Hand-over note after the visit to the joint purchasing body for public hospital laboratories

They will tender for a four-axis SCARA robot arm that moves racks of sample tubes and blood bags between bench instruments. The work is now done by hand on two shifts. The framework covers 1,500 robots a year. The controller is a separate 200 V cabinet and isn't ours.

What the tender will ask for:
- 8 kg with gripper, 550 mm reach, 200 mm vertical stroke. It presses racks home with 150 N.
- At the front and sides it also picks as close as 180 mm to its column's centre.
- Tool speed of at least 7.5 m/s across and 2 m/s vertically, the latter also while the tool turns. Half a turn with 0.15 kg m² in 0.5 s.
- Repeatability ±0.05 mm across.
- A load must not drop when power fails. Staff must be able to ask for its release at the arm.
- Some benches stand in corners, so fitters must be able to limit the shoulder's swing mechanically.
- 15,000 running hours, 5 to 40 °C, IP20, protective bonding to IEC 60204-1.

What it must fit:
- Benches with M10 bolts on a 150 mm square. Foot and sockets within 220 × 300 mm, without plugs.
- Shelves 800 mm above the bench. The bare tool end must come down to 120 mm above it.
- Grippers that clamp on a 20 h7 stub, 30 mm long, with a 14 mm passage up through it.
- One plug for all controller lines. From base to forearm the user needs a 15-pin and a 9-pin D-sub, one Cat 5e line, two 6 mm and two 4 mm air lines. No loose hoses outside, because they catch on racks.

Two people carry it, so 40 kg at most.

The award goes largely by price. We need a factory cost below €5,500 without the controller. Processes and suppliers are open.

# The design

**What the load asks of the joints**

At full stretch the payload alone gives the shoulder 8 × 0.55² = 2.4 kg m². With both arms and their drives I estimate 4.5. Holding 8 kg and about 0.7 kg of shaft takes 85 N, and pressing takes 150 N. The lift is small work; the shoulder is the large one.

I split the reach into 300 and 250 mm. With the elbow at 147.5° the tool stands √(300² + 250² − 2 × 300 × 250 × cos 32.5°) = 161 mm from the column's axis, inside the 180 asked. The shaft then passes 134 mm beside arm 1's centre line, which is 60 mm from its flank.

For the lift I could raise the whole forearm on the column. That would put some 11 kg of arm on top of the payload in every stroke. Instead a hollow ball screw spline at the tip lifts and turns the tool: one 20 mm shaft with a 14 mm bore, and two driven nuts. It is a costly bought part, but it moves only itself and the load.

**Shoulder and elbow**

A planetary gearbox would be cheaper, but 3 arcmin of play is 0.48 mm at 550 mm, where ±0.05 allows 0.1. I take hollow strain wave units of 50 to 1 whose crossed roller bearings carry the arms.

- Shoulder: size 32, 99 N m rated and 281 N m peak. A 750 W motor gives 2.39 × 50 × 0.7 = 83.6 N m continuously. The 250 N m peak asks three times the motor's rating and brings the arms, with the rotors' share about 5.6 kg m², to top speed in about 0.23 s.
- Elbow: size 25, 51 N m rated and 127 N m peak. Its 600 W motor could give 67 N m, so the reducer sets the limit.

At 4,800 and 5,600 rpm input the joints turn at 576 and 672°/s. Together that is 10.05 × 0.55 + 11.73 × 0.25 = 8.5 m/s at the tool.

A motor in line with each reducer would fill the hole that the harness needs. So each stands beside its joint on a one-to-one belt, 70 mm behind the shoulder and 57.5 mm behind the elbow. The shoulder motor hangs inside the base, which keeps the footprint small.

Twelve M5 screws clamp arm 1 and a steel hub to the shoulder's output. By friction they hold 12 × 7 kN × 0.15 × 36 mm = 450 N m against 250.

**Two nuts on one shaft**

The lead is 40 mm. A 200 W motor through 30 and 50 teeth gives 0.64 × 1.67 × 2π / 0.04 × 0.9 = 150 N. At 2 m/s the screw nut turns at 3,000 rpm. If the tool rolls at its full 2,800°/s the wrong way, that adds 467 rpm, and the motor reaches 5,780 of its 6,000 rpm. At the full 2.35 m/s the two cannot be combined in that sense.

Roll uses the same 200 W motor, through 18 to 85 and 15 to 38 teeth, 12 to 1 in all. One motor type for both axes serves the price. The controller holds roll to 12 N m, which turns 0.15 kg m² through half a turn in 2√(π / 80) = 0.40 s. The second belt then pulls 12 N m / 30.2 mm = 397 N of the 560 N it bears. Pulley and pinion are pressed on the intermediate shaft as well as keyed, because a slip fit would rock at each reversal.

A 40 mm lead runs back under load. If only the lift motor were braked, the payload would turn the shaft and screw itself down. Both motors therefore get a 1 N m spring brake. The lift's holds 1 × 1.67 × 2π / 0.04 = 260 N, three times the load. A button on the forearm asks the controller to release them; it cannot lift a brake by itself.

**Castings, covers and plates**

Arms milled from billet would suit fifty robots, not 1,500 a year under this price. Base, arm 1 and arm 2 are gravity die castings in A356, machined only at seats, faces and holes. Sand cores hollow the base and arm 1. With the elbow bent, the pressing force twists arm 1 by 150 N × 250 mm = 38 N m, so between its hatches it is a closed box, 120 × 62 mm with 10 mm sides. An open channel of that size would twist far more. Arm 2 is an open tray, because its motors go in from above.

Hood, lower cover, caps and end covers are moulded in flame-retardant ABS. One cap and one end cover each serve both ends of arm 1. Motor and brake plates are laser-cut steel, thin yet able to hold threads. The nut plate is aluminium, as it rides at the tip. The large pulleys are turned from toothed aluminium bar.

**Stops**

A block under each arm carries steel-faced rubber wedges that meet bolt heads 1° past the range. Eight spare M8 holes let a fitter with two more bolts narrow the shoulder to ±122, 92, 62 or 32°. Two collars end the stroke. A rubber buffer is there for a falling load, 8.7 kg × 9.81 × 0.2 m = 17 J, and a snap ring backs the collar that lands on it. Whether 10 mm of rubber can absorb that, or must be thicker, has still to be calculated.

**Harness**

A duct from base to forearm would be simpler, but it is just what catches on racks. A 19 mm bundle climbs through both reducers in acetal sleeves with a bore of 23.2 mm at the narrowest. Between clips it has 430 mm to take the shoulder's 152°, or 354° a metre, of the 360 its cables are made for. A 42-pole connector takes every controller line. Earth wires run to the base, the connector plate, both arms and the user panel.

**Assembly and service**

The shoulder reducer drops into the column from above. Its motor comes in through the rear window with the belt already on its pulley, 21 mm low, and is lifted so that the belt goes onto the reducer's pulley. Hub and arm 1 follow. Arm 2 is built on the bench, set on the elbow and screwed from below. Then come harness, covers and collars. The connector plate can stand 120 mm off the base on its service loops. The shoulder belt encircles the harness, so changing it means freeing the bundle's base end.

**Check**

The shoulder stop's dampers and stronger pins, called for below, aren't in the model yet, and it can't be released without them.

- Payload 8 kg, reach 550 mm, stroke 200 mm, pressing force 150 N: met by calculation, with 450 N at the lift motor's peak.
- Close picking: met, 161 mm at front and sides. Behind, the lowered shaft could strike the base, so the controller must bar that zone.
- Speed: met by calculation, 8.5 m/s across and 2 m/s vertically at full roll speed. Half turn: met by calculation, 0.40 s.
- Repeatability: to be tested. The joints have no second encoders, for the price.
- Load held without power: met at rest, 260 N against 85; from the full 2.35 m/s downward it runs on at least 8.7 × 2.35² / (2 × (260 − 85)) = 0.14 m, more with the rotors and the brake's delay. So the cabinet must slow the lift on stored energy, which is to be tested. Release request at the arm: met only while the controller has power, since the brakes need 24 V to open. Its cabinet needs a battery for brakes and release logic, to be agreed with its maker.
- Limited swing: set in steps of 30°, but not met beyond the stop's 14 J.
- 15,000 h: to be tested. The most loaded intermediate bearing carries an estimated 840 N; (6.8 / 0.84)³ million turns at 394 rpm, a third of top speed, is 22,000 h. Harness, belts and reducers need an endurance run, and the reducers first a life sum at their mean torque and speed.
- 5 to 40 °C: to be tested.
- IP20: to be tested. With the shaft down, a plain collar would leave the hood's 41 mm opening free above it, and a 12.5 mm probe must not enter. A 36 mm tube, turned in one piece with that collar, fills the opening at the bottom of the stroke to 2.5 mm all round.
- Bonding: to be tested. Plain screws wouldn't surely bond the coated connector plate and rear cover. The plate has an earth wire of its own from the base, as it carries 200 V and comes off in service; the cover carries nothing electrical and has only a toothed washer under a screw head.
- Foot and sockets: met, 187 × 269 mm. Height: met, 739 mm with the shaft raised. Its tube stands 30 mm above the collar, where the hood's opening asks for 26. Tool end: met, 99 mm above the bench. Bench bolts, gripper stub, controller plug and user lines, with no hoses outside: met.
- Mass: met, 35 kg.
- Cost: not costed, so the €5,500 isn't shown; quotes for 1,500 a year have to be added up. Castings, shared motors and covers, laser-cut plates and single encoders serve it.

The shoulder stop absorbs 14 J, a crash at about 22 % of top speed with the rotors counted and the motor off, so faster ones depend on the controller. It must take ½ × 5.6 × 10.05² = 283 J and the motor's push. Dampers, and pins stronger than the M8 bolts, have to be worked out: for the hub to hold the rotors' 1.1 kg m² they need at least 1.1 × 10.05² / (2 × (450 − 250)) = 0.28 rad or 16° of travel, which will cost swing at each end. The elbow's stop, with smaller pads, needs the same sums before release.

Weak spots still open: shoulder and elbow have no brakes and rely on the controller's braking resistors; how far they coast must be settled with its maker. A roll brake at its strongest pulls 540 N of the belt's 560, which is too close: it needs a weaker brake or a wider belt.

design.py (build123d, millimetres) builds the pieces and their assembly, and ends with product, the parts list, where each made piece names the folder of its shop programs. Its other words: bodies: what moves as one, the first standing still; joins: how the copies of a body hold; joints: a tree, each at 0 in the pose drawn; couples: gears, screws, belts and cables; cables: drawn only; order: each copy with the way it comes from, and how far; show: about six seconds of the product at work; stands: false if it is held, hung or bolted down; mounted: what a wall, door or bench holds; carries: the load of its use; yearly: how many are made in a year; spec: the ratings, loads, sizes and flows of such a product; drives: what moves each axis; tools: tool points with their payload; unit: two parts of one bought reducer or screw; tolerances: datums, sizes and fits that matter, by piece. Part 1 of 4:

FILE: design.py
"""Four-axis SCARA robot: 550 mm reach, 200 mm stroke, 8 kg payload, harness inside the arms."""

import functools
import math
from types import SimpleNamespace as Sizes

from build123d import *


# ---- Axes
ARM1_L, ARM2_L, STROKE = 300, 250, 200
J1_RANGE, J2_RANGE, J4_RANGE = 152, 147.5, 360
J1_POSE = -90
OVERTRAVEL = 1  # degrees from the end of a range to the pad of its hard stop

# ---- Shop standards
PITCH = {3: 0.5, 4: 0.7, 5: 0.8, 6: 1.0, 8: 1.25}  # ISO 261 coarse
TAP_DRILL = {3: 2.5, 4: 3.3, 5: 4.2, 6: 5.0, 8: 6.8}
CLEAR = {3: 3.4, 4: 4.5, 5: 5.5, 6: 6.6, 8: 9.0}  # ISO 273 medium
WASHER = {4: (4.3, 9, 0.8), 5: (5.3, 10, 1), 6: (6.4, 12, 1.6)}  # ISO 7089, under the heads that stand on slots and clips
FIT = 0.04  # play of a pilot in its H7 seat
SLIP = 0.02  # play of a shaft in a keyed hub
LEAD_IN = 0.5
THREAD = {3: 8, 4: 10, 5: 12}  # depth of blind threads in the castings
STOCK = 1.5  # on cast faces that are machined
DIE_DRAFT = 1.5
MOULD_DRAFT = 1
TENSION = 2  # a motor or idler slides this far each way to tighten its belt
PIN_D, PIN_L, PIN_TIGHT, PIN_SLIP, PIN_DEPTH = 4, 10, 3.98, 4.02, 7  # ISO 2338 dowels stand half in each piece, and are pressed into one of them
PIN_SLIP_DEPTH = PIN_L / 2 + 1  # of a blind hole or slot that takes a dowel's free end
PIN_SLOT_W, PIN_FLOAT = 4.05, 0.5  # a radial slot lets a dowel clock its piece without centring it: width, room each way


def ring(diameter, count, start=0):
    """Points evenly spaced on a circle."""
    return [polar(diameter / 2, start + 360 * k / count) for k in range(count)]


def polar(radius, angle):
    return radius * math.cos(math.radians(angle)), radius * math.sin(math.radians(angle))


def pairs(*points):
    """Each point and its twin across the centre line."""
    return [(x, side * y) for x, y in points for side in (1, -1)]


def about(centre, points):
    return [(centre[0] + x, centre[1] + y) for x, y in points]


def tan(angle):
    return math.tan(math.radians(angle))


# ---- Toothed belts: 3GT and 5GT, whose teeth fill their grooves; they bear 507 and 712 N on a width of 25.4
GT3 = Sizes(pitch=3, land=0.381, back=0.89, deep=1.17, bottom_r=0.85, tip_r=0.26)
GT5 = Sizes(pitch=5, land=0.572, back=1.31, deep=1.97, bottom_r=1.44, tip_r=0.48)
GROOVE_FLARE, TOOTH_PLAY = 9, 0.02  # of each flank of a pulley's groove


def pitch_radius(form, teeth):
    return teeth * form.pitch / (2 * math.pi)


def belt_drive(form, width, teeth, driven, driver):
    """A belt of so many teeth round two pulleys, with the distance between their axes."""
    r1, r2, span = pitch_radius(form, driven), pitch_radius(form, driver), teeth * form.pitch / 2
    for _ in range(30):
        lean = math.asin((r1 - r2) / span)
        span = (teeth * form.pitch - r1 * (math.pi + 2 * lean) - r2 * (math.pi - 2 * lean)) / (2 * math.cos(lean))
    return Sizes(form=form, width=width, teeth=teeth, driven=driven, driver=driver, r1=r1, r2=r2, span=span, lean=lean)


J1_BELT = belt_drive(GT5, 15, 68, 40, 40)  # 225 N at the peak of J1, of the 420 N that it bears
J2_BELT = belt_drive(GT5, 15, 57, 34, 34)
J3_BELT = belt_drive(GT3, 9, 150, 50, 30)  # 120 N at the peak of J3, of 180 N
J4_BELT = belt_drive(GT3, 9, 120, 85, 18)  # 117 N at the peak of J4 and 160 N under its brake at the strongest, of 180 N
SPLINE_BELT = belt_drive(GT5, 20, 55, 38, 15)  # 397 N and 540 N likewise, of 560 N

# ---- Hollow strain wave reducers, sizes 32 and 25: the flange's seat lies on z = 0 and the output looks up
RATIO = 50
J1_GEAR = Sizes(flange=147, thick=11, circle=132, body=115, depth=32.5, top=24, output=97, face=25, thread=7.5, seal=49, shaft=44, bore=36, end=54, drop=39.5, end_circle=45, end_screw=4, end_thread=4.5)
J2_GEAR = Sizes(flange=116, thick=7, circle=102, body=90, depth=32.5, output=110, face=13, thread=8, race=76, shaft=35, bore=29, end=42, drop=39, end_circle=35.5, end_screw=3, end_thread=4.5)
J1_FLANGE_SCREWS, J2_FLANGE_SCREWS = ring(J1_GEAR.circle, 12, 15), ring(J2_GEAR.circle, 12, 15)
J1_FLANGE_PIN, J2_FLANGE_PIN, OUTPUT_PIN, HUB_PINS = (0, -J1_GEAR.circle / 2), (0, J2_GEAR.circle / 2), (0, 36), ring(72, 2)
RING_MARK_D, RING_MARK_Z, RING_MARK_DEPTH = 2, 10, 1  # the dimple in the output ring of J2
OUTPUT_PILOT, OUTPUT_PILOT_H, OUTPUT_SCREWS = 95, 3, ring(72, 12, 15)
SEAL_BORE, SEAL_CORD, SEAL_GROOVE = 84, 2, (2.8, 1.5)  # ISO 3601 face groove, outside the screws: width, depth
SHOULDER_GAP = 0.8  # from the output ring to the raw face of arm 1
INPUT_PULLEY_W, INPUT_SPIGOT_H = 16, 4

# ---- AC servo motors: the face lies on z = 0 and the shaft points down
J1_MOTOR = Sizes(frame=80, body=87, pilot=70, circle=90, screw=5, shaft=19, reach=35, key=6, core=44, cap=56)
J2_MOTOR = Sizes(frame=60, body=103, pilot=50, circle=70, screw=4, shaft=14, reach=30, key=5, core=32, cap=54)
HAND_MOTOR = Sizes(frame=60, body=55, pilot=50, circle=70, screw=4, shaft=8, reach=46, key=3, core=30, cap=54)
MOTOR_FLANGE, MOTOR_PILOT_H, ENCODER_H, PLUG_W, PLUG_D = 7, 3, 25, 18, 12
POWER_PLUG, ENCODER_PLUG, PLUG_IN, PLUG_OUT, PLUG_LATCH = (10, 14), (6, 10), 8, 14, 0.5  # on the leads of J1
BOLT_HEAD, BOLT_NECK, BOLT_L = (9, 2.2), (4, 2.5), 16  # square-neck bolt M4: across, high
BRAKE_D, BRAKE_H, BRAKE_SCREWS, BRAKE_SINK = 56, 13, ring(48, 3, 60), 4
BRAKE_HUB, BRAKE_HUB_H, BRAKE_HUB_GAP = 14, 8, 0.5
CIRCLIP = Sizes(groove=7.6, groove_w=0.9, thick=0.8, back=1.5, lug=3.2, lug_w=2.4, gap=1.8, eye=1.2)  # DIN 471, under the brake's hub
BRAKE_POST, BRAKE_PLATE_T, BRAKE_PLATE_BORE, BRAKE_EARS = 28, 3, 12, [polar(HAND_MOTOR.circle / 2, a) for a in (-90, 0, 90)]
J3_PULLEY_GAP, J4_PULLEY_GAP = 2.5, 0.8  # from a flanged pulley to the plate beside it
J1_PULLEY = Sizes(hub=38, hub_h=10, face=17, flange=1.5, rim=3, screw=5, screw_z=5)
J2_PULLEY = Sizes(hub=49, hub_h=0, face=17, flange=1, rim=3, screw=4, screw_z=9.5)  # it runs between reducer and motor plate; its set screw lies under a groove
HAND_PULLEY = Sizes(hub=20, hub_h=7.5, face=10.3, flange=1.2, rim=2, screw=4, screw_z=3.75)
PINION = Sizes(hub=18.4, hub_h=0, face=22, flange=1, rim=2.5, screw=3, screw_z=12)  # its set screw lies under a groove

# ---- Base: J1 stands on the origin and the front looks to -y
FOOT_HALF, FOOT_T, FOOT_CROWN, FOOT_FRONT_R, HEEL_HALF = 92, 25, 1.6, 18, 82
FOOT_BOLTS, FOOT_BOLT_D, BOLT_SEAT_W, BOLT_SEAT_Z = pairs((75, 75), (-75, 75)), 11, 22, 24
DOWELS, DOWEL_D, DOWEL_DEPTH = [(-75, -50), (75, -50)], 6, 10
DATUM, DATUM_W = 95, 90
COLUMN_TOP, COLUMN_R, COLUMN_FOOT_R, NECK_R, NECK_Z, FLARE_Z = 288, 79, 81.3, 77.6, 272, 281
BOX_HALF, BOX_BACK, BOX_EAVES = 79, 129, 282.5
BASE_WALL, ROOT_WALL, BOX_WALL, BASE_FLOOR, BASE_ROOF, BACK_WALL = 10, 15, 13, 15, 275, 14
NICHE_Y, NICHE_W, NICHE_TOP, NICHE_DEPTH, NICHE_R, NICHE_SLOPE = 80, 62, 122, 16, 21, 50
CHANNEL, CHANNEL_H, HEEL_Y, HEEL_H = (-11, 20), 5, 96, 3
J1_WELL_D, J1_WELL, SEAT_RING, SEAT_THREAD, BOTTOM_BORE = J1_GEAR.flange + 0.4, 8, 20, 13, 128  # the reducer's flange lies in a well, on a ring cast into the column
J1_SEAT = COLUMN_TOP - J1_WELL
WINDOW_HALF, WINDOW_LOW, WINDOW_HIGH = 59, 18, 262
BOTTOM_D, BOTTOM_SINK, BOTTOM_SCREWS, BOTTOM_THREAD = 152, 6, ring(141, 4), 12
BASE_PIN = (0, J1_GEAR.circle / 2)  # clocks the reducer
PANEL_T, SHEET_T = 2, 1.5
BACK_HALF, CONNECTOR_PLATE_Z, REAR_COVER_Z = 75, (4, 164), (165, 279)
CONNECTOR_PLATE_SCREWS = [(x, z) for z, x in pairs((10, 67), (150, 67))]
REAR_COVER_SCREWS = [(x, z) for z, x in pairs((176, 67), (269, 67))]
INLET_Z, INLET_W, INLET_H, INLET_OUT, INLET_CUT, INLET_BACK = 122.5, 93, 43, 37, (66, 35), 2  # heavy-duty connector, size 10 B; its insert lies in the housing
INLET_SCREWS = pairs((41.5, 16), (-41.5, 16))
BASE_AIR_6, BASE_AIR_4 = [(22, 66), (42, 50)], [(22, 36), (42, 26)]
BASE_D15, BASE_D9, BASE_LAN = (-28, 66), (-28, 42), (0, 30)

# ---- J1 plate and drive
J1_PLATE_D, J1_PLATE_T, J1_COLLAR_D, J1_COLLAR_H, J1_NECK = 158, 16, 121, 9, 3
J1_PLATE_GAP, J1_PLATE_BORE, J1_COLLAR_BORE, J1_COLLAR_LIP = 0.2, J1_GEAR.body + 0.1, OUTPUT_PILOT + 2, 7  # the plate lies on the reducer's flange, clear of the column, and covers the reducer
J1_PLATE_SINK, SINK_D = 5.5, 9.5  # for M5 heads
J1_PLATE_TOP = COLUMN_TOP + J1_PLATE_T
J1_PLATE_UNDER, ARM1_UNDER = J1_GEAR.thick - J1_WELL, J1_PLATE_TOP + J1_COLLAR_H + J1_NECK
J1_HUB_BORE, J1_HUB_T = 50, ARM1_UNDER + OUTPUT_PILOT_H - J1_SEAT - J1_GEAR.face  # between the reducer's output and arm 1
J1_POSTS, J1_POST_H, J1_POST_STUD = pairs((46, 19), (-46, 19)), 30, 8  # under the reducer's input cover
J1_MOTOR_AT, J1_MOUNT_T, J1_MOUNT_HALF, J1_MOUNT_Y = (0, J1_BELT.span), 6, 57, (-32, 112)
J1_MOUNT_Z = J1_SEAT - J1_GEAR.depth - J1_POST_H - J1_MOUNT_T
J1_BELT_Z = J1_SEAT - J1_GEAR.drop + INPUT_SPIGOT_H - INPUT_PULLEY_W / 2
JACK, JACK_H, JACK_Z, JACK_THREAD, JACK_SCREW_L = 12, 21, 16, 8, 25
JACKS = [(x, 40) for x, y in J1_POSTS if y > 0]  # their screws push on the rear posts and draw the belt tight

# ---- Hard stops: a block, let into a slot of one link, has a steel-faced rubber wedge on each flank, which meets a bolt head on the other link
STOP_HEAD, STOP_WASHER = 13, (14, 1)
J1_BLOCK, J1_BLOCK_X, J1_BLOCK_SCREWS = (22, 16, 14), -73, [(-5.25, 0), (5.25, 0)]
J2_BLOCK, J2_BLOCK_X, J2_BLOCK_SCREWS = (18, 14, 10), -75, [(-4.5, 0), (4.5, 0)]
J1_BLOCK_KEY, J2_BLOCK_KEY, BLOCK_SLOT_R, BLOCK_CORNER_R = 3, 6, 3.5, 1  # how deep the blocks are let in
J1_BLOCK_SINK, J2_BLOCK_BOSS = 7.5, (44, 20, 5)
PAD_CORNER_R, PAD_GAP = 1, 0.5
# radius of the bolt, its angle from the block where it touches, slant of the face, reach and height of the wedge, thickness of the face
J1_PAD = Sizes(radius=72, touch=180 - J1_RANGE - OVERTRAVEL, slant=25, x=(-82, -63), high=10, face=4, foot=J1_BLOCK[1] / 2)
J2_PAD = Sizes(radius=69, touch=20, slant=30, x=(-80, -67), high=8, face=3, foot=J2_BLOCK[1] / 2)
J1_STOP = polar(J1_PAD.radius, 90)
J1_SPARE_STOPS = [polar(J1_PAD.radius, 90 + side * angle) for angle in (30, 60, 90, 120) for side in (1, -1)]  # bolts here narrow J1 to 122, 92, 62 or 32 degrees
J2_STOPS = pairs(polar(J2_PAD.radius, 180 - J2_RANGE - OVERTRAVEL - J2_PAD.touch))

# ---- Arm 1: J1 stands on the origin, at half the arm's depth
ARM1_H, ARM1_EDGE_R, ARM1_NOSE, ARM1_OVERHANG = 62, 6, 3, (62, 58)
ARM1_W, ARM1_SIDE, ARM1_SKIN = 120, 10, 7
ARM1_PAD, ARM1_PAD_W, ARM1_PAD_L, ARM1_SPOT_D, ARM1_SPOT = 13, 88, 90, 83, 1
ARM1_Z = ARM1_UNDER + ARM1_H / 2
HATCH_D, HATCH_TONGUE, HATCH_TONGUE_W = 86, 60, 56
CAP_L, CAP_H, CAP_FROM_END, CAP_EDGE_R, CAP_CORNER, CAP_SEAT, CAP_SLOPE = 125, 9, 68, 9, 20, 4.4, 25
CAP_W, CAP_SCREWS, SHELL_WALL, POCKET_D = 108, pairs((30, 47), (-30, 47)), 2.5, 8.5
END_L, END_W, END_H, END_FLANGE, END_R, END_BARREL, END_EDGE_R, END_TAPER = 34, 114, 57, 4, 75, 5.5, 6, 8
END_SCREWS, END_POCKET, END_LUG_D, END_LUG_L = pairs((49, 20.5), (-49, 20.5)), 5.5, 12, 16
ARM1_ENDS = [Location(), Location((-ARM1_L, 0, 0), (0, 180, 0))]  # the elbow end is the shoulder end upside down
ARM1_PIN_FITS = (PIN_SLIP, PIN_TIGHT)  # the hub carries the shoulder's dowel, and the arm the elbow's

# ---- Harness
SLEEVE_D, SLEEVE_WALL, SLEEVE_L, SLEEVE_FLANGE, SLEEVE_FLANGE_T, SLEEVE_DRAFT = 28, 1.3, 105, 48, 2, 0.55
SLEEVE_TUBE, SLEEVE_SCREWS, SLEEVE_PASS, SLEEVE_MOUTH_R, SLEEVE_LIP_R = SLEEVE_D - 0.2, ring(39, 3), 36, 2.5, 0.8
CLIP_BORE, CLIP_W, CLIP_T, CLIP_LINER, CLIP_LIP, CLIP_BEND = 19, 12, 0.8, 1.5, 1.2, 1.5  # DIN 3016 P-clip, which squeezes the bundle
CLIP_SCREW, CLIP_END, CLIP_RUN, CLIP_ARC = 18, 24, 8, 299
CLIP_AXIS, CLIP_LEGS = CLIP_BORE / 2 + CLIP_LINER + CLIP_T, 2 * CLIP_T + 0.2
BASE_CLIP_Y, ARM1_CLIP_X, ARM2_CLIP_X, CLIP_POST_H, GRIP_POST_H, CLINCH_HOLE = 16, -51, -30, 15, 80, 6.4
BASE_EARTHS, ARM1_EARTHS, ARM2_EARTHS, USER_EARTH, LUG_T = [(10, 83), (-10, 83), (0, 83)], [(-53, -14), (-53, -2)], pairs((0, 60)), (5, -26), 0.8
CONNECTOR_EARTH = (52, 86)  # on the connector plate
EARTH_PAD_W, EARTH_PAD_H = 11, 1  # the lugs in base and arm 1 lie on milled pads
TOOTH_WASHER, SPRING_WASHER = (4.3, 8, 0.5), (4.1, 7.6, 0.9)  # DIN 6798 A under each lug and DIN 127 B over it, drawn pressed flat

# ---- Arm 2: J2 stands on the origin, in the plane of the reducer's seat
ARM2_Z = ARM1_Z + ARM1_H / 2 + J2_GEAR.face
NOSE_R, TAIL, RIM, SEAM, KEEL, ARM2_DRAFT = 54.5, 110, 54, 1, 7, 3.5
ARM2_HALF, FLANK_ANGLE, FLANK_R, ARM2_WALL, ARM2_FLOOR, KEEL_FLOOR = 72, 12, 300, 6, 8, 2
KEEL_LINE = [(-200, 62.5), (-163, 62.5), (-108, 45), (-30, 45)]
J2_SEAT_D, J2_SPOT, STOP_TRACK, STOP_TRACK_Z = 118, 117, (61.5, 84), -3
FLUTE_X, FLUTE_TAIL_ANGLE, FLUTE_W, FLUTE_INSET, LEDGE = -206, 5, 11, 5, 4
SHAFT_AT = (-ARM2_L, 0)
SPOT, SPOT_D = 1, 10  # spot faces in the floor
IDLER_AT = (-ARM2_L + SPLINE_BELT.span, 0)
HAND_Y = 31  # the J3 and J4 motors stand side by side
J3_MOTOR_AT = (-ARM2_L + math.sqrt(J3_BELT.span**2 - HAND_Y**2), HAND_Y)
J4_MOTOR_AT = (IDLER_AT[0] + math.sqrt(J4_BELT.span**2 - HAND_Y**2), -HAND_Y)
J2_MOTOR_AT = (J2_BELT.span, 0)
NUT_BOSSES, BOARD_BOSSES = pairs((-273, 37), (-226, 45)), pairs((-186, 50), (-152, 50))
DECK_BOSSES, J2_BOSSES, BOSS_D = pairs((-128, 57), (-47, 57)), pairs((24, 55), (72, 44)), 11
BOARD_BOSS_D, NUT_PINS, SLIM_BOSS_D = 7.5, pairs((-ARM2_L, 43)), 9
DECK_T, DECK_X, DECK_HALF, DECK_TAB, J2_MOUNT_X, J2_MOUNT_HALF = 4, (-135, -40), 64, (-22, 26), (14, 92), 62
J2_BELT_Z = J2_GEAR.drop - INPUT_SPIGOT_H + INPUT_PULLEY_W / 2
J3_BELT_Z = RIM - J3_PULLEY_GAP - HAND_PULLEY.flange - HAND_PULLEY.face / 2
J4_BELT_Z = RIM - BRAKE_POST + J4_PULLEY_GAP + HAND_PULLEY.flange + HAND_PULLEY.face / 2
SPLINE_BELT_Z, BELT_WAY, BELT_WAY_Z = -13.5, (35.5, 16), -2  # under the floor, in a hollow of the keel
SEAT_PAD = (38.5, 35)  # the floor is raised over that hollow, round spline nut and idler

# ---- Ball screw spline: 20 mm hollow shaft, two starts of 40 mm lead
SHAFT_D, SHAFT_BORE, SHAFT_L, SHAFT_TIP, LEAD, BALL_D, GROOVE_DEPTH = 20, 14, 410, 299, 40, 3.2, 1
TOOL_END, TOOL_FLAT = 30, (10, 20, 1)  # 20 h7 tool end; its flat: from, to, depth
COLLAR_D, COLLAR_T = 38, 12
COLLAR_TUBE_D, COLLAR_TUBE_BORE, COLLAR_TUBE_H = 36, 33, 30  # on the upper collar; it fills the hood's opening at the bottom of the stroke
COLLAR_SLIT, COLLAR_SCREW_AT, COLLAR_SEAT, COLLAR_NOTCH_W = 1.5, (14, COLLAR_T / 2), 4, 7.5
COLLAR_SET_L = 8  # the set screw in the front of the lower collar
SNAP_RING = Sizes(wire=2, groove=18, groove_r=1.1, from_end=3, gap=4, play=0.4)  # DIN 7993 A 20; a cone in the upper collar wedges it into its groove
BUFFER_D, BUFFER_BORE, BUFFER_T = 43, 22, 10  # on the screw nut, 2 under the upper collar at the end of the stroke; it takes the 17 J of a falling load
NUT_D, NUT_NOSE, NUT_SCREWS, SCREW_NUT_L, SPLINE_NUT_L, SPLINE_NOSE_L, NUT_THREAD = 43.5, 29, ring(36, 6), 41, 38, 44.5, 7
RING_D, RING_FLANGE, RING_FLANGE_T, RING_BELOW, RING_ABOVE, RING_SCREWS = 56, 72, 6, 7.5, 14, ring(64, 6)
RING_DROP, NUT_PLATE_T, NUT_PLATE_R, J3_PULLEY_W, J4_PULLEY_W = 9, 8, 48.5, 14, 21
SPLINE_SEAT, SCREW_SEAT = 6, RIM + NUT_PLATE_T

# ---- Intermediate shaft of J4, in two 6201 bearings: the belts put 840 N on the lower one, good for 22,000 h at a third of top speed
BEARING_BORE, BEARING_D, BEARING_W, BEARING_RACE = 12, 32, 10, 18.4
BEARING_SEAT, BEARING_HOUSING, BEARING_SLIDE = BEARING_BORE + 0.005, BEARING_D - 0.01, BEARING_D + 0.01  # k6; M7 for the lower outer ring, H7 for the upper
BEARING_FLOAT, BEARING_SHOULDER, SPACER_BORE = 0.1, 17, BEARING_BORE + 0.1  # spacer and pulley bear on the inner rings only
IDLER_D, IDLER_LOW, IDLER_H, IDLER_FLANGE, IDLER_FLANGE_T, IDLER_WAIST, IDLER_SCREWS = 38, -6.5, 21, 60, 5, 28, pairs((9, 23.5), (-9, 23.5))
RING_SPOT, IDLER_SPOT = RING_FLANGE + 1, IDLER_FLANGE + 2 * TENSION + 2
IDLER_GUIDE, IDLER_COLLAR, PINION_BORE = IDLER_D + 0.1, 16, 10  # the housing slides in a slot of the floor
WHEEL_KEY = Sizes(size=4, length=8, seat=2.5, at=26.5, round=False)  # DIN 6885
PINION_KEY = Sizes(size=3, length=18, seat=1.8, at=SPLINE_BELT_Z - SPLINE_SEAT, round=True)
WHEEL_W, WHEEL_WINDOW, WHEEL_SINK, WHEEL_SINK_D, WHEEL_WASHER, WHEEL_DRAW = 10, 10, 1.5, 17, (4.3, 16, 1.2), 0.3  # a screw in the shaft's end clamps pulley, inner rings and spacer
WHEEL_KEYWAY, WHEEL_KEYWAY_W = BEARING_BORE / 2 + 1.8, WHEEL_KEY.size + SLIP
WHEEL_BORE = BEARING_BORE - 0.03  # reamed; the pulley is pressed on, so that J4 reverses without play
PINION_SEAT = PINION_BORE + 0.02  # the pinion, bored H6, is pressed on likewise
BEARING_SEAT_LIMITS, PINION_SEAT_LIMITS = [-0.004, 0.007], [-0.005, 0.005]  # under and over, so that both pulleys are tight on every shaft

# ---- Covers of arm 2
COVER_TOP, COVER_WALL, COVER_LEAN, COVER_EDGE_R, BAND_H, BAND_STEP = 228, 3, 3, 4, 13, 2.3
COVER_TUCK = [(54, 0), (90, 0), (126, 0), (162, 0.2), (198, 2.6), (234, 9.5)]  # height, and how far the tail draws in there
SLOPE, PANEL_X, PANEL_Z, BROW_X, BROW_R, CREST_R = 20, -110, 196, -183, 25, 90
SCOOP, SCOOP_R = [(-320, 99), (-240, 120)], 170
TURRET_R, TURRET_TOP, TURRET_DRAFT, TURRET_HOLE = 34, 144, 4.5, 41
COVER_BOSS_D, INSERT_D, INSERT_L, PANEL_INSERT_D = 10, 5, 8, 4
BOSS_DRAFT, BOSS_CORE, BOSS_SKIN = 0.5, 50, 1.8  # each boss is cored so high, and leaves so much of the wall there
TAB_ANGLE, TAB_X, TAB_W, TAB_INSETS, TAB_DROP = 5, -28, 2, (6.5, 9.5), 4  # ribs that reach into the rim of arm 2 and locate the hood
LAMP_X, LAMP_D, LAMP_FLANGE, LAMP_H, LAMP_HOLE = 10, 30, 34, 16, 22.4
USER_L, USER_W, USER_WINDOW, USER_SCREWS = 124, 86, (100, 64), pairs((-57, 38), (0, 38), (57, 38))
USER_D15, USER_D9, USER_LAN, USER_BUTTON = (-44, 0), (44, 0), (21, 14), (21, -16)
USER_AIR_6, USER_AIR_4 = pairs((-14, 20)), [(-25, 0), (-4, 0)]
USER_PLANE = Location((PANEL_X, 0, PANEL_Z), (0, -SLOPE, 0))
TRAY_H, TRAY_NOSE, TRAY_HALF, TRAY_CORNER_R = 4.5, -288, 42, 26
TRAY_SHOULDER, TRAY_WAIST, BELLY_WAIST = -240, (-176, 29), (-176, 24)  # it narrows with its belt, and clears arm 1 with J2 deep in its pad
TRAY_TAIL, BELLY_TAIL = (-93, 17, 7), (-136, 3.5, 4.5)  # end, half width, corner radius
BELLY_H, BELLY_STEP, BELLY_RAMP, BELLY_BOSS_D, BELLY_BOSS_H, BELLY_HOLE = 22, 2, [(-166, 22), (-136, 11)], 52, 40, NUT_NOSE + 2  # the nut's nose stands through the hole and stops the lower collar
BELLY_SCREWS, TRAY_SCREWS = pairs((-281, 26), (-181, 25)), pairs((-101, 12))

# ---- Panel parts
D15 = Sizes(flange=39.2, span=33.3, shell=24.7, back=27.5, plug=18)  # IEC 60807 shell A
D9 = Sizes(flange=30.8, span=25, shell=16.3, back=19.3, plug=12)  # IEC 60807 shell E
DSUB_W, DSUB_FOOT, DSUB_H, DSUB_SHELL_W, DSUB_SHELL_R, DSUB_HOLE_D = 12.5, 3, 6.2, 7.9, 2.5, 3.2  # a mated plug's flange lies 6.35 to 6.7 over the foot
DSUB_BACK, DSUB_BACK_W, DSUB_PLAY = 12, 10.7, 0.4  # the back shell lies against a flat of each nut and keeps it from turning
JACK_POST = Sizes(hexagon=4.75, high=6, stud=8, thread=2.84, pitch=0.635, depth=5)  # 4-40 UNC for a plug's lock screws, M3 below
HARNESS_PLUG_W, HARNESS_PLUG_IN, HARNESS_PLUG_OUT = 5, 5, 4  # small enough to be drawn through the sleeves
AIR_6 = Sizes(tube=6, thread=14, hexagon=17, barrel=13, high=15)
AIR_4 = Sizes(tube=4, thread=12, hexagon=14, barrel=10.5, high=11)
AIR_BACK, LAN_CUT, LAN_BACK, BUTTON_D, BUTTON_BACK = 17, (15, 17), 24, 12, 18

# ---- Gyro board
BOARD_AT, BOARD_L, BOARD_W, BOARD_T, BOARD_LEG = (-169, 0), 44, 110, 1.6, 15
BOARD_CORNER_R, BOARD_HOLE_D = 3, 3.2
BOARD_HOLES = about((-BOARD_AT[0], 0), BOARD_BOSSES)
BOARD_PLUGS = {"harness": (15, 0), "J3 encoder": (15, 24), "J4 encoder": (15, -24), "J2 encoder": (-15, -33), "J3 brake": (15, 37), "J4 brake": (15, -37), "lamp": (-15, 36), "button": (-15, -20)}

UP = (Align.CENTER, Align.CENTER, Align.MIN)
CENTRE = [(0, 0)]


# ---- Features that many pieces share
def rod(d, low, high, at=CENTRE, mode=Mode.ADD):
    with Locations(*[(x, y, min(low, high)) for x, y in at]):
        Cylinder(d / 2, abs(high - low), align=UP, mode=mode)


def hole(d, low, high, at=CENTRE):
    rod(d, low, high, at, Mode.SUBTRACT)


def block(x, y, z, mode=Mode.ADD):
    """A box between the given limits."""
    with Locations((sum(x) / 2, sum(y) / 2, sum(z) / 2)):
        Box(abs(x[1] - x[0]), abs(y[1] - y[0]), abs(z[1] - z[0]), mode=mode)


def cone(d_low, d_high, low, high, at=CENTRE, mode=Mode.ADD):
    with Locations(*[(x, y, low) for x, y in at]):
        Cone(d_low / 2, d_high / 2, high - low, align=UP, mode=mode)


def tapped(size, mouth, end, at):
    """Blind threads from mouth to end, drilled three pitches deeper."""
    hole(size, mouth, end, at)
    hole(TAP_DRILL[size], mouth, end + math.copysign(3 * PITCH[size], end - mouth), at)


def lead_in(d, mouth, way, at=CENTRE):
    """The chamfer at the mouth of a bore that runs up (way 1) or down (way -1)."""
    ends = (d + 2 * LEAD_IN, d)[::way]
    cone(*ends, min(mouth, mouth + way * LEAD_IN), max(mouth, mouth + way * LEAD_IN), at, Mode.SUBTRACT)


def drafted(sketch, z, height, angle):
    """The sketch at z, narrowing by its draft as it rises or falls."""
    with BuildPart() as prism:
        extrude(sketch, amount=abs(height), taper=angle)
        if height < 0:
            mirror(about=Plane.XY, mode=Mode.REPLACE)
    return Pos(0, 0, z) * prism.part


def outline(points, radius=0):
    """A flat shape through the points, with rounded corners."""
    with BuildSketch() as shape:
        Polygon(*points, align=None)
        if radius:
            fillet(shape.vertices(), radius)
    return shape.sketch


def mirrored(points):
    """Half an outline, closed by its twin across the centre line."""
    return [(x, -y) for x, y in points] + points[::-1]


def rounded(length, width, radius, at=(0, 0)):
    with BuildSketch() as shape:
        with Locations(at):
            RectangleRounded(length, width, radius)
    return shape.sketch


def tongue(at, heading, width, length):
    """A round end at the point, running out along the heading."""
    with BuildSketch() as shape:
        with Locations(Location((*at, 0), (0, 0, heading)) * Pos(length / 2, 0)):
            SlotCenterToCenter(length, width)
    return shape.sketch


def block_slot(block, x):
    """The slot whose flanks take the blow on a stop block."""
    return rounded(block[0] + 2 * BLOCK_SLOT_R, block[1] + FIT, BLOCK_SLOT_R, (x, 0))


def pin_slot(at):
    """The centres of the two ends of a dowel's slot, which points at the axis."""
    return [polar(math.hypot(*at) + side * PIN_FLOAT, heading_to((0, 0), at)) for side in (-1, 1)]


def clocking_slot(low, high, at):
    inner, outer = pin_slot(at)
    extrude(Pos(0, 0, low) * tongue(inner, heading_to(inner, outer), PIN_SLOT_W, 2 * PIN_FLOAT), amount=high - low, mode=Mode.SUBTRACT)


def earth_pad(lugs, floor):
    """The pad under a row of earth lugs, as cast; the first two stand at its ends."""
    a, b = lugs[:2]
    return drafted(tongue(a, heading_to(a, b), EARTH_PAD_W, math.dist(a, b)), floor, EARTH_PAD_H + STOCK, 10)


def heading_to(a, b):
    return math.degrees(math.atan2(b[1] - a[1], b[0] - a[0]))


def turned(profile):
    """A solid of revolution about z through (diameter, z) points."""
    with BuildPart() as solid:
        with BuildSketch(Plane.XZ):
            Polygon(*[(d / 2, z) for d, z in profile], align=None)
        revolve(axis=Axis.Z)
    return solid.part


# ---- Base
BACK_FACE = Location((0, BOX_BACK, 0), (-90, 0, 0))  # z looks out of the back, y looks down


def on_back(points):
    return [(x, -z) for x, z in points]


def crowned(half, low, high, crown_low, crown_high):
    """A section across the parting, which stands highest on it."""
    return [(-half, low), (0, low - crown_low), (half, low), (half, high), (0, high + crown_high), (-half, high)]


def niche(grow):
    """The hollows over the two rear bolts, or the wall round them."""
    flare = grow * tan(45 - NICHE_SLOPE / 2) + (grow + 1) * tan(NICHE_SLOPE)
    mouth = rounded(NICHE_W + 2 * flare, 2 * (NICHE_TOP + flare), NICHE_R + flare, (NICHE_Y, 0))
    with BuildPart() as hollow:
        add(Plane.YZ.location * drafted(mouth, BOX_HALF + 1, -(NICHE_DEPTH + 1 + grow), NICHE_SLOPE))
        mirror(about=Plane.YZ)
    return hollow.part


def bolt_seat():
    with BuildPart() as seat:
        with BuildSketch():
            Circle(BOLT_SEAT_W / 2)
            Polygon(*mirrored([(0, BOLT_SEAT_W / 2), (30, BOLT_SEAT_W / 2 + 30 * tan(2))]), align=None)
        extrude(amount=5)
    return seat.part


@functools.cache
def base_outside():
    """The base as it leaves the die, which parts on x = 0."""
    top, back, crown = COLUMN_TOP + STOCK, BOX_BACK + 5, FOOT_HALF * tan(1)
    with BuildPart() as base:
        with BuildSketch(Plane.XZ) as box:
            Polygon(*crowned(BOX_HALF, 10, BOX_EAVES, 1, COLUMN_TOP - 0.5 - BOX_EAVES), align=None)
            fillet(box.vertices().group_by(Axis.Y)[-2], 3)
        extrude(amount=-back)
        add(turned([(0, 5), (2 * COLUMN_FOOT_R, 5), (2 * NECK_R, NECK_Z), (2 * COLUMN_R - 0.2, FLARE_Z), (2 * COLUMN_R - 0.2, top + 5), (0, top + 5)]))
        add(niche(0), mode=Mode.SUBTRACT)
        with BuildPart() as foot:
            with BuildSketch(Plane.XY.offset(-10)) as plan:
                Polygon((-FOOT_HALF, -FOOT_HALF + crown), (0, -FOOT_HALF), (FOOT_HALF, -FOOT_HALF + crown), (FOOT_HALF, HEEL_Y - 4), (HEEL_HALF, BOX_BACK - 4), (HEEL_HALF, back), (-HEEL_HALF, back), (-HEEL_HALF, BOX_BACK - 4), (-FOOT_HALF, HEEL_Y - 4), align=None)
                fillet(plan.vertices().group_by(Axis.Y)[1], FOOT_FRONT_R)
                fillet(plan.vertices().filter_by(lambda v: 0 < v.Y < BOX_BACK), FOOT_FRONT_R)
                pad, rise = DATUM + STOCK, 8
                Polygon((-DATUM_W / 2 - rise + STOCK, rise - pad), (-DATUM_W / 2 + STOCK, -pad), (0, -pad - crown / 2), (DATUM_W / 2 - STOCK, -pad), (DATUM_W / 2 + rise - STOCK, rise - pad), align=None)
                Polygon((-pad, -DATUM_W / 2 + STOCK), (rise - pad, -DATUM_W / 2 - rise + STOCK), (rise - pad, DATUM_W / 2 + rise - STOCK), (-pad, DATUM_W / 2 - STOCK), align=None)
            extrude(amount=50)
            with BuildSketch(Plane.XZ):
                Polygon(*crowned(100, -STOCK, FOOT_T - 0.2, FOOT_CROWN + 0.2, FOOT_CROWN + 0.2), align=None)
            extrude(amount=200, both=True, mode=Mode.INTERSECT)
            for x, y in FOOT_BOLTS:  # flats for the washers, open to the side
                with Locations(Location((x, y, BOLT_SEAT_Z), (0, 0, 0 if x > 0 else 180)) * Rot(0, 1, 0)):
                    add(bolt_seat(), mode=Mode.SUBTRACT)
        with BuildSketch(Plane.XZ):  # draft on the stock of the top
            Polygon(*crowned(100, -10, top, 1, FOOT_CROWN + 0.2), align=None)
        extrude(amount=200, both=True, mode=Mode.INTERSECT)
    return base.part


@functools.cache
def base_core(prints=25):
    """The sand core, with its prints through top, bottom and back."""
    ring_low, bore = J1_SEAT - SEAT_RING, J1_GEAR.body - 2 * STOCK
    with BuildPart() as core:
        add(turned([(0, BASE_FLOOR), (2 * (COLUMN_FOOT_R - ROOT_WALL), BASE_FLOOR), (2 * (NECK_R - BASE_WALL), ring_low - 8), (bore, ring_low), (0, ring_low)]))
        with BuildPart() as box:
            block((BOX_WALL - BOX_HALF, BOX_HALF - BOX_WALL), (0, BOX_BACK - BACK_WALL), (BASE_FLOOR, BASE_ROOF))
            fillet(box.edges().filter_by(lambda e: e.center().Y > 1), 4)
        add(niche(BASE_WALL), mode=Mode.SUBTRACT)
        add(earth_pad(BASE_EARTHS, BASE_FLOOR), mode=Mode.SUBTRACT)
        hole(2 * COLUMN_R, ring_low, COLUMN_TOP)
        rod(bore, ring_low, COLUMN_TOP)
        rod(J1_WELL_D - 2 * STOCK, J1_SEAT + STOCK, COLUMN_TOP + prints)
        rod(BOTTOM_BORE, -prints, BASE_FLOOR)
        with Locations(BACK_FACE * Pos(0, 0, -BACK_WALL - 3)):
            add(extrude(rounded(2 * WINDOW_HALF, WINDOW_HIGH - WINDOW_LOW, 8, (0, -(WINDOW_LOW + WINDOW_HIGH) / 2)), amount=BACK_WALL + 3 + prints, mode=Mode.PRIVATE))
        with BuildSketch(Plane.XZ.offset(-BOX_BACK)):  # the core forms the flat back
            Polygon(*crowned(FOOT_HALF, -10, COLUMN_TOP + 10, 2, 2), align=None)
        extrude(amount=-prints)
    return core.part


def make_base():
    with BuildPart() as base:
        add(base_outside())
        add(base_core(), mode=Mode.SUBTRACT)
        block((-DATUM, 100), (-DATUM, BOX_BACK), (0, COLUMN_TOP), Mode.INTERSECT)  # sole, top and both datum pads
        block((-100, 100), CHANNEL, (0, CHANNEL_H), Mode.SUBTRACT)
        block((-100, 100), (HEEL_Y, BOX_BACK), (0, HEEL_H), Mode.SUBTRACT)
        hole(BOTTOM_D, 0, BOTTOM_SINK)
        hole(J1_WELL_D, J1_SEAT, COLUMN_TOP)
        lead_in(J1_WELL_D, COLUMN_TOP, -1)
        hole(J1_GEAR.body, J1_SEAT - SEAT_RING - 2, J1_SEAT)
        lead_in(J1_GEAR.body, J1_SEAT, -1)
        hole(FOOT_BOLT_D, 0, FOOT_T + 2, FOOT_BOLTS)  # for M10 bolts on a 150 square
        hole(DOWEL_D, 0, DOWEL_DEPTH, DOWELS)
        tapped(5, J1_SEAT, J1_SEAT - SEAT_THREAD, J1_FLANGE_SCREWS)
        clocking_slot(J1_SEAT - PIN_SLIP_DEPTH, J1_SEAT, BASE_PIN)
        tapped(4, BOTTOM_SINK, BOTTOM_SINK + BOTTOM_THREAD, BOTTOM_SCREWS)
        add(earth_pad(BASE_EARTHS, BASE_FLOOR + EARTH_PAD_H), mode=Mode.SUBTRACT)
        hole(4, 0, BASE_FLOOR + EARTH_PAD_H, BASE_EARTHS)
        with Locations(BACK_FACE):
            tapped(4, 0, -THREAD[4], on_back(CONNECTOR_PLATE_SCREWS + REAR_COVER_SCREWS))
    return base.part


# ---- Arm 1
ARM1_X = (-ARM1_L - ARM1_OVERHANG[1], ARM1_OVERHANG[0])
ARM1_FLOOR = ARM1_PAD - ARM1_H / 2
ARM1_FACES = [end * Location((overhang, 0, 0), (90, 90, 0)) for end, overhang in zip(ARM1_ENDS, ARM1_OVERHANG)]  # z looks out of each end
CAP_PLACES = [end * Pos(overhang - CAP_FROM_END, 0, ARM1_H / 2) for end, overhang in zip(ARM1_ENDS, ARM1_OVERHANG)]


def arm_1_section(inset):
    half, high = ARM1_W / 2 - inset, ARM1_H / 2 - inset
    with BuildSketch() as section:
        edge = half - high * tan(DIE_DRAFT)
        Polygon((half, 0), (edge, high), (-edge, high), (-half, 0), (-edge, -high), (edge, -high), align=None)
        fillet(section.vertices().filter_by(lambda v: abs(v.Y) > 1), ARM1_EDGE_R - inset / 2)
    return section.sketch


@functools.cache
def arm_1_outside():
    """Arm 1 as it leaves the die, which parts on z = 0."""
    with BuildPart() as arm:
        extrude(Plane.YZ.offset(ARM1_X[0] + ARM1_NOSE) * arm_1_section(0), amount=ARM1_X[1] - ARM1_X[0] - 2 * ARM1_NOSE)
        for face in ARM1_FACES:
            loft([face * Pos(0, 0, -ARM1_NOSE) * arm_1_section(0), face * Pos(0, 0, STOCK + 1) * arm_1_section(ARM1_NOSE)], ruled=True)
        with BuildSketch(Plane.XZ):  # draft on the stock of both ends
            Polygon(*[(x, z) for z, x in crowned(40, ARM1_X[0] - STOCK + 0.5, ARM1_X[1] + STOCK - 0.5, 1, 1)][::-1], align=None)
        extrude(amount=ARM1_W, both=True, mode=Mode.INTERSECT)
    return arm.part


@functools.cache
def arm_1_core(prints=25):
    """The sand core, with its prints through both ends and both hatches."""
    with BuildPart() as core:
        extrude(Plane.YZ.offset(ARM1_X[0] - prints) * rounded(ARM1_W - 2 * ARM1_SIDE, ARM1_H - 2 * ARM1_SKIN, 4), amount=ARM1_X[1] - ARM1_X[0] + 2 * prints)
        with BuildSketch(mode=Mode.PRIVATE) as hatch:
            Circle(HATCH_D / 2)
            add(rounded(HATCH_TONGUE, HATCH_TONGUE_W, 6, (-HATCH_TONGUE / 2, 0)))
        with Locations(*ARM1_ENDS):
            add(drafted(hatch.sketch, ARM1_H / 2 - ARM1_SKIN - 1, ARM1_SKIN + 12, DIE_DRAFT))
            pad = rounded(ARM1_PAD_L + 55, ARM1_PAD_W + 12, 25, ((55 - ARM1_PAD_L) / 2, 0))
            add(drafted(pad, ARM1_SKIN - ARM1_H / 2 - 1, ARM1_PAD - ARM1_SKIN + 1, 30), mode=Mode.SUBTRACT)
        add(earth_pad(ARM1_EARTHS, ARM1_FLOOR), mode=Mode.SUBTRACT)
        for face in ARM1_FACES:  # lugs for the screws of the end covers
            for y, z in END_SCREWS:
                lug = tongue((y, z), math.degrees(math.atan2(math.copysign(1, z), math.copysign(1, y))), END_LUG_D, 8)
                add(face * extrude(Pos(0, 0, -END_LUG_L) * lug, amount=END_LUG_L + STOCK + 1.5, mode=Mode.PRIVATE), mode=Mode.SUBTRACT)
    return core.part

def make_arm_1():
    low, floor = -ARM1_H / 2, ARM1_FLOOR
    with BuildPart() as arm:
        add(arm_1_outside())
        add(arm_1_core(), mode=Mode.SUBTRACT)
        block(ARM1_X, (-ARM1_W, ARM1_W), (-ARM1_H, ARM1_H), Mode.INTERSECT)
        with Locations(*ARM1_ENDS):
            hole(OUTPUT_PILOT, low, low + OUTPUT_PILOT_H)
            lead_in(OUTPUT_PILOT, low, 1)
            hole(ARM1_SPOT_D, floor - ARM1_SPOT, floor + 1)
            hole(SLEEVE_D, low, floor)
            hole(CLEAR[5], low, floor, OUTPUT_SCREWS)
            hole(3, low, floor, SLEEVE_SCREWS)
        for end, fit in zip(ARM1_ENDS, ARM1_PIN_FITS):
            with Locations(end):
                hole(fit, low, floor, [OUTPUT_PIN])
        extrude(Pos(0, 0, low) * block_slot(J1_BLOCK, J1_BLOCK_X), amount=J1_BLOCK_KEY, mode=Mode.SUBTRACT)
        hole(5, low, floor, about((J1_BLOCK_X, 0), J1_BLOCK_SCREWS))
        hole(5, low, floor, [(ARM1_CLIP_X, CLIP_SCREW)])
        add(earth_pad(ARM1_EARTHS, floor + EARTH_PAD_H), mode=Mode.SUBTRACT)
        hole(4, low, floor + EARTH_PAD_H, ARM1_EARTHS)
        hole(8, -floor, -low, about((-ARM1_L, 0), J2_STOPS))
        with Locations(*CAP_PLACES):
            hole(4, -ARM1_SKIN - 1, 0, CAP_SCREWS)
        with Locations(*ARM1_FACES):
            tapped(4, 0, -THREAD[4], END_SCREWS)
    return arm.part


def cap_body(inset):
    """The cap over a joint, or with an inset the room in it."""
    x, y = CAP_L / 2 - 1.1 * inset, CAP_W / 2 - 1.1 * inset
    cut = CAP_CORNER - inset * 0.6
    with BuildPart() as body:
        add(drafted(outline(mirrored([(-x, y - cut), (cut - x, y), (x - cut, y), (x, y - cut)]), 16 - inset), 0, CAP_H - inset, CAP_SLOPE))
        fillet(body.edges().group_by(Axis.Z)[-1], CAP_EDGE_R - inset)
    return body.part


@functools.cache
def cap_outside():
    with BuildPart() as cap:
        add(cap_body(0))
        for x, y in CAP_SCREWS:
            add(drafted(tongue((x, y), math.copysign(90, y), POCKET_D + 0.4, 8), CAP_H + 1, CAP_SEAT - CAP_H - 1, 2), mode=Mode.SUBTRACT)
        cone(CLEAR[4], CLEAR[4] + 0.2, 0, CAP_SEAT, CAP_SCREWS, Mode.SUBTRACT)
    return cap.part


@functools.cache
def cap_room():
    with BuildPart() as room:
        add(cap_body(SHELL_WALL))
        for x, y in CAP_SCREWS:
            add(drafted(tongue((x, y), math.copysign(90, y), POCKET_D + 4.4, 8), CAP_H, -CAP_H - 1, MOULD_DRAFT), mode=Mode.SUBTRACT)
    return room.part


def make_joint_cap():
    with BuildPart() as cap:
        add(cap_outside())
        add(cap_room(), mode=Mode.SUBTRACT)
    return cap.part


def end_body(inset):
    """The dome of an end cover, rising along z, or with an inset the room in it."""
    half, high, radius = END_W / 2 - 1.5 - inset, END_H / 2 - 0.5 - inset, END_R - inset
    with BuildPart() as body:
        loft([rounded(2 * half, 2 * high, 7 - inset), Pos(0, 0, END_L + 1) * rounded(2 * half - 4, 2 * (high - (END_L + 1) * tan(END_TAPER)), 7 - inset)], ruled=True)
        with BuildSketch(Plane.YZ):
            with BuildLine():
                brow = ThreePointArc((-END_H / 2, END_L - inset - END_BARREL), (0, END_L - inset), (END_H / 2, END_L - inset - END_BARREL))
                Polyline(brow @ 1, (END_H / 2, END_L - inset - radius), (-END_H / 2, END_L - inset - radius), brow @ 0)
            make_face()
        revolve(axis=Axis((0, 0, END_L - END_R), (0, 1, 0)), mode=Mode.INTERSECT)
        fillet(body.faces().sort_by(Axis.Z)[-1].edges(), END_EDGE_R - inset)
    return body.part


def end_pocket(x, y, grow):
    """The notch round one corner screw."""
    reach = 20
    return rounded(2 * (END_POCKET + grow) + reach, 2 * (END_POCKET + grow) + reach, END_POCKET + grow - 0.5, (x + math.copysign(reach / 2, x), y + math.copysign(reach / 2, y)))


@functools.cache
def end_outside():
    with BuildPart() as cover:
        add(end_body(0))
        add(drafted(rounded(END_W, END_H, 4), 0, END_FLANGE, 2))
        for x, y in END_SCREWS:
            add(drafted(end_pocket(x, y, 0.5), END_L, END_FLANGE - END_L, MOULD_DRAFT), mode=Mode.SUBTRACT)
        cone(CLEAR[4], CLEAR[4] + 0.2, 0, END_FLANGE, END_SCREWS, Mode.SUBTRACT)
    return cover.part


@functools.cache
def end_room():
    with BuildPart() as room:
        add(end_body(SHELL_WALL))
        for x, y in END_SCREWS:
            add(drafted(end_pocket(x, y, 0.5 + SHELL_WALL), END_L, -END_L - 1, MOULD_DRAFT), mode=Mode.SUBTRACT)
    return room.part


def make_end_cover():
    with BuildPart() as cover:
        add(end_outside())
        add(end_room(), mode=Mode.SUBTRACT)
    return cover.part


# ---- Arm 2
FLANK = polar(1, 90 + FLANK_ANGLE)  # outward normal of the left flank
FLANK_LINE = NOSE_R - ARM2_L * FLANK[0]
BLEND_Y, TAIL_X = ARM2_HALF - FLANK_R, TAIL - ARM2_HALF
BLEND_X = (FLANK_LINE - FLANK_R - BLEND_Y * FLANK[1]) / FLANK[0]  # the centre of the arc from flank to side
FLUTES = [((x, side * y), side * heading) for (x, y), heading in (
    ((FLUTE_X, (FLANK_LINE - FLUTE_INSET - FLUTE_X * FLANK[0]) / FLANK[1]), 90 + FLANK_ANGLE),
    (about((TAIL_X, 0), [polar(ARM2_HALF - FLUTE_INSET, 90 - FLUTE_TAIL_ANGLE)])[0], 90 - FLUTE_TAIL_ANGLE)) for side in (1, -1)]
COVER_SCREWS = [at for at, _ in FLUTES]
COVER_BOSSES = [Location((*at, RIM), (0, 0, heading)) for at, heading in FLUTES]
TAB_FLANK = (*about((BLEND_X, BLEND_Y), [polar(FLANK_R, 90 + TAB_ANGLE)])[0], 90 + TAB_ANGLE)
COVER_TABS = [Location((x, side * y, RIM), (0, 0, side * heading)) for x, y, heading in (TAB_FLANK, (TAB_X, ARM2_HALF, 90)) for side in (1, -1)] + [
    Location((-ARM2_L - NOSE_R, 0, RIM), (0, 0, 180)), Location((TAIL, 0, RIM))]  # on the outline, with x looking out
PARTING, J2_BLOCK_SEAT = RIM - SEAM, J2_BLOCK_BOSS[2] - SPOT


def arm_2_plan(inset=0, tuck=0):
    """The outline of arm 2 at its seam: round nose, flaring flanks, straight sides, round tail."""
    nose, half, blend = NOSE_R - inset, ARM2_HALF - inset, FLANK_R - inset
    a, b = (-ARM2_L + nose * FLANK[0], nose * FLANK[1]), (BLEND_X + blend * FLANK[0], BLEND_Y + blend * FLANK[1])
    c, d = (BLEND_X, half), (TAIL_X - tuck, half)
    a2, b2, c2, d2 = [(x, -y) for x, y in (a, b, c, d)]
    with BuildSketch() as plan:
        with BuildLine():
            ThreePointArc(a, (-ARM2_L - nose, 0), a2)
            Line(a2, b2)
            RadiusArc(b2, c2, -blend)
            Line(c2, d2)
            ThreePointArc(d2, (d[0] + half, 0), d)
            Line(d, c)
            RadiusArc(c, b, -blend)
            Line(b, a)
        make_face()
    return plan.sketch


def keel_plan(inset=0):
    with BuildSketch() as plan:
        Polygon(*mirrored([(-320, KEEL_LINE[0][1] - inset)] + [(x - inset * (x > -100) * 5, y - inset) for x, y in KEEL_LINE[1:]]), align=None)
        fillet(plan.vertices().filter_by(lambda v: -200 < v.X < -100), 30)
    return plan.sketch


def idler_slot(width):
    return tongue((IDLER_AT[0] - TENSION, 0), 0, width, 2 * TENSION)


def spline_drive_plan(at_shaft, at_idler):
    """Two radii, round the shaft and round the idler, and their tangents."""
    lean = math.degrees(math.acos((at_shaft - at_idler) / SPLINE_BELT.span))
    with BuildSketch() as plan:
        for centre, radius in ((SHAFT_AT, at_shaft), (IDLER_AT, at_idler)):
            with Locations(centre):
                Circle(radius)
        Polygon(*mirrored(about(SHAFT_AT, [polar(at_shaft, lean)]) + about(IDLER_AT, [polar(at_idler, lean)])), align=None)
    return plan.sketch


@functools.cache
def arm_2_outside():
    """The body of arm 2 as it leaves the die, which parts just under the rim."""
    with BuildPart() as arm:
        add(drafted(arm_2_plan(), PARTING, -PARTING - KEEL, ARM2_DRAFT))
        with BuildPart(mode=Mode.SUBTRACT):  # all but the keel ends level with the reducer's seat
            block((-330, 120), (-80, 80), (-KEEL - 1, 0))
            add(drafted(keel_plan(), 0, -KEEL - 1, 5), mode=Mode.SUBTRACT)
            cone(J2_SEAT_D + 2 * (KEEL + 1), J2_SEAT_D, -KEEL - 1, 0)
        with BuildPart(mode=Mode.SUBTRACT):  # track of the stop bolts' heads
            inner, outer = (2 * r for r in STOP_TRACK)
            add(turned([(inner - 1, -KEEL - 1), (outer + 1, -KEEL - 1), (outer, STOP_TRACK_Z), (inner, STOP_TRACK_Z)]))
        add(drafted(spline_drive_plan(*BELT_WAY), -KEEL, KEEL + BELT_WAY_Z, 5), mode=Mode.SUBTRACT)
        cone(J2_SEAT_D - 3, J2_SEAT_D - 2, -STOCK, 0)
        add(drafted(arm_2_plan(), PARTING, SEAM, 45))
        add(drafted(arm_2_plan(SEAM), RIM, STOCK, 3))
        for at, heading in FLUTES:
            add(drafted(tongue(at, heading, FLUTE_W + 2, 12), -KEEL - 1, RIM - LEDGE + KEEL + 1, 1), mode=Mode.SUBTRACT)
    return arm.part


@functools.cache
def arm_2_room():
    """The die's core: the tray, less its bosses, and the three cored seats."""
    top, pad = RIM + STOCK, SPLINE_SEAT + SPOT
    with BuildPart() as room:
        add(drafted(arm_2_plan(ARM2_WALL), top, KEEL_FLOOR - top, ARM2_DRAFT))
        fillet(room.edges().group_by(Axis.Z)[0], 3)
        with BuildPart(mode=Mode.SUBTRACT):
            block((-330, 120), (-80, 80), (0, ARM2_FLOOR))
            add(drafted(keel_plan(ARM2_WALL), ARM2_FLOOR, -ARM2_FLOOR, 30), mode=Mode.SUBTRACT)
        for at, heading in FLUTES:
            add(drafted(tongue(at, heading, FLUTE_W + 2 * ARM2_WALL, 12), 0, top + 1, 1), mode=Mode.SUBTRACT)
        for width, points in ((BOSS_D, NUT_BOSSES + DECK_BOSSES + J2_BOSSES), (SLIM_BOSS_D, NUT_PINS + ARM2_EARTHS), (BOARD_BOSS_D, BOARD_BOSSES)):
            for x, y in points:
                heading = math.degrees(math.atan2(y, x - min(max(x, -ARM2_L), TAIL_X)))
                add(drafted(tongue((x, y), heading, 2 + width, 20), 0, top + 1, 1), mode=Mode.SUBTRACT)
        length, width, height = J2_BLOCK_BOSS
        add(drafted(rounded(length, width, 4, (J2_BLOCK_X + 8, 0)), 0, height, 10), mode=Mode.SUBTRACT)
        add(drafted(spline_drive_plan(*SEAT_PAD), KEEL_FLOOR, pad - KEEL_FLOOR, 10), mode=Mode.SUBTRACT)
        cone(J2_GEAR.body - 2 * STOCK - 1, J2_GEAR.body - 2 * STOCK, -STOCK, ARM2_FLOOR)
        cone(RING_D - 2 * STOCK - 1, RING_D - 2 * STOCK, BELT_WAY_Z, pad, [SHAFT_AT])
        add(drafted(idler_slot(2 * BELT_WAY[1] - 2 * TENSION - 1), pad, BELT_WAY_Z - pad, 3))
    return room.part


def make_arm_2():
    with BuildPart() as arm:
        add(arm_2_outside())
        add(arm_2_room(), mode=Mode.SUBTRACT)
        block((-330, 120), (-80, 80), (RIM, RIM + 5), Mode.SUBTRACT)
        hole(J2_SPOT, -KEEL, 0)
        hole(J2_GEAR.body, 0, ARM2_FLOOR)
        lead_in(J2_GEAR.body, 0, 1)
        hole(CLEAR[4], 0, ARM2_FLOOR, J2_FLANGE_SCREWS)
        hole(SPOT_D, ARM2_FLOOR - SPOT, ARM2_FLOOR + 1, J2_FLANGE_SCREWS)
        hole(PIN_SLIP, 0, ARM2_FLOOR, [J2_FLANGE_PIN])
        hole(RING_SPOT, SPLINE_SEAT, SPLINE_SEAT + SPOT + 1, [SHAFT_AT])
        hole(RING_D, -KEEL, SPLINE_SEAT, [SHAFT_AT])
        lead_in(RING_D, SPLINE_SEAT, -1, [SHAFT_AT])
        hole(IDLER_SPOT, SPLINE_SEAT, SPLINE_SEAT + SPOT + 1, [IDLER_AT])
        extrude(Pos(0, 0, -KEEL) * idler_slot(IDLER_GUIDE), amount=KEEL + SPLINE_SEAT, mode=Mode.SUBTRACT)
        hole(4, -KEEL, SPLINE_SEAT, about(SHAFT_AT, RING_SCREWS) + about(IDLER_AT, IDLER_SCREWS))
        hole(3, -KEEL, SPLINE_SEAT + SPOT, BELLY_SCREWS + TRAY_SCREWS)
        extrude(Pos(0, 0, -KEEL) * block_slot(J2_BLOCK, J2_BLOCK_X), amount=J2_BLOCK_KEY, mode=Mode.SUBTRACT)
        hole(CLEAR[5], -KEEL, J2_BLOCK_SEAT, about((J2_BLOCK_X, 0), J2_BLOCK_SCREWS))
        hole(SPOT_D, J2_BLOCK_SEAT, ARM2_FLOOR, about((J2_BLOCK_X, 0), J2_BLOCK_SCREWS))
        hole(CLEAR[4], RIM - LEDGE, RIM, COVER_SCREWS)
        tapped(4, RIM, RIM - THREAD[4], NUT_BOSSES + ARM2_EARTHS)
        hole(PIN_TIGHT, RIM - PIN_DEPTH, RIM, NUT_PINS)
        tapped(3, RIM, RIM - THREAD[3], BOARD_BOSSES)
        tapped(5, RIM, RIM - THREAD[5], DECK_BOSSES + J2_BOSSES)
    return arm.part


def cover_inset(z):
    return BAND_STEP + (z - RIM - BAND_H) * tan(COVER_LEAN)


def cover_body(inset):
    """The hood of arm 2 with its turret, or with an inset the room in it."""
    brow = (BROW_X, PANEL_Z + (BROW_X - PANEL_X) * tan(SLOPE))
    crest = (PANEL_X + (COVER_TOP - PANEL_Z) / tan(SLOPE), COVER_TOP)
    with BuildSketch() as side:
        Polygon((SCOOP[0][0], 0), (130, 0), (130, COVER_TOP), crest, brow, *SCOOP[::-1], align=None)
        for corner, radius in ((crest, CREST_R), (brow, BROW_R), (SCOOP[1], SCOOP_R)):
            fillet(side.vertices().sort_by_distance((*corner, 0))[0], radius)
        if inset:
            offset(amount=-inset, kind=Kind.INTERSECTION)
    with BuildPart() as hood:
        loft([Pos(0, 0, z) * arm_2_plan(cover_inset(z) + inset, tuck) for z, tuck in COVER_TUCK])
        extrude(Plane.XZ * side.sketch, amount=100, both=True, mode=Mode.INTERSECT)
        fillet(hood.edges().filter_by(lambda e: e.bounding_box().min.Z > RIM + 1 and abs(e.tangent_at(0.5).Y) < 0.999 or e.bounding_box().min.Z > RIM + 1 and e.geom_type != GeomType.LINE), COVER_EDGE_R - inset)
        with BuildPart() as turret:
            cone(2 * (TURRET_R - inset + (TURRET_TOP - 90) * tan(TURRET_DRAFT)), 2 * (TURRET_R - inset + inset * tan(TURRET_DRAFT)), 90, TURRET_TOP - inset, [SHAFT_AT])
            if not inset:
                fillet(turret.edges().group_by(Axis.Z)[-1], 2)
    return hood.part
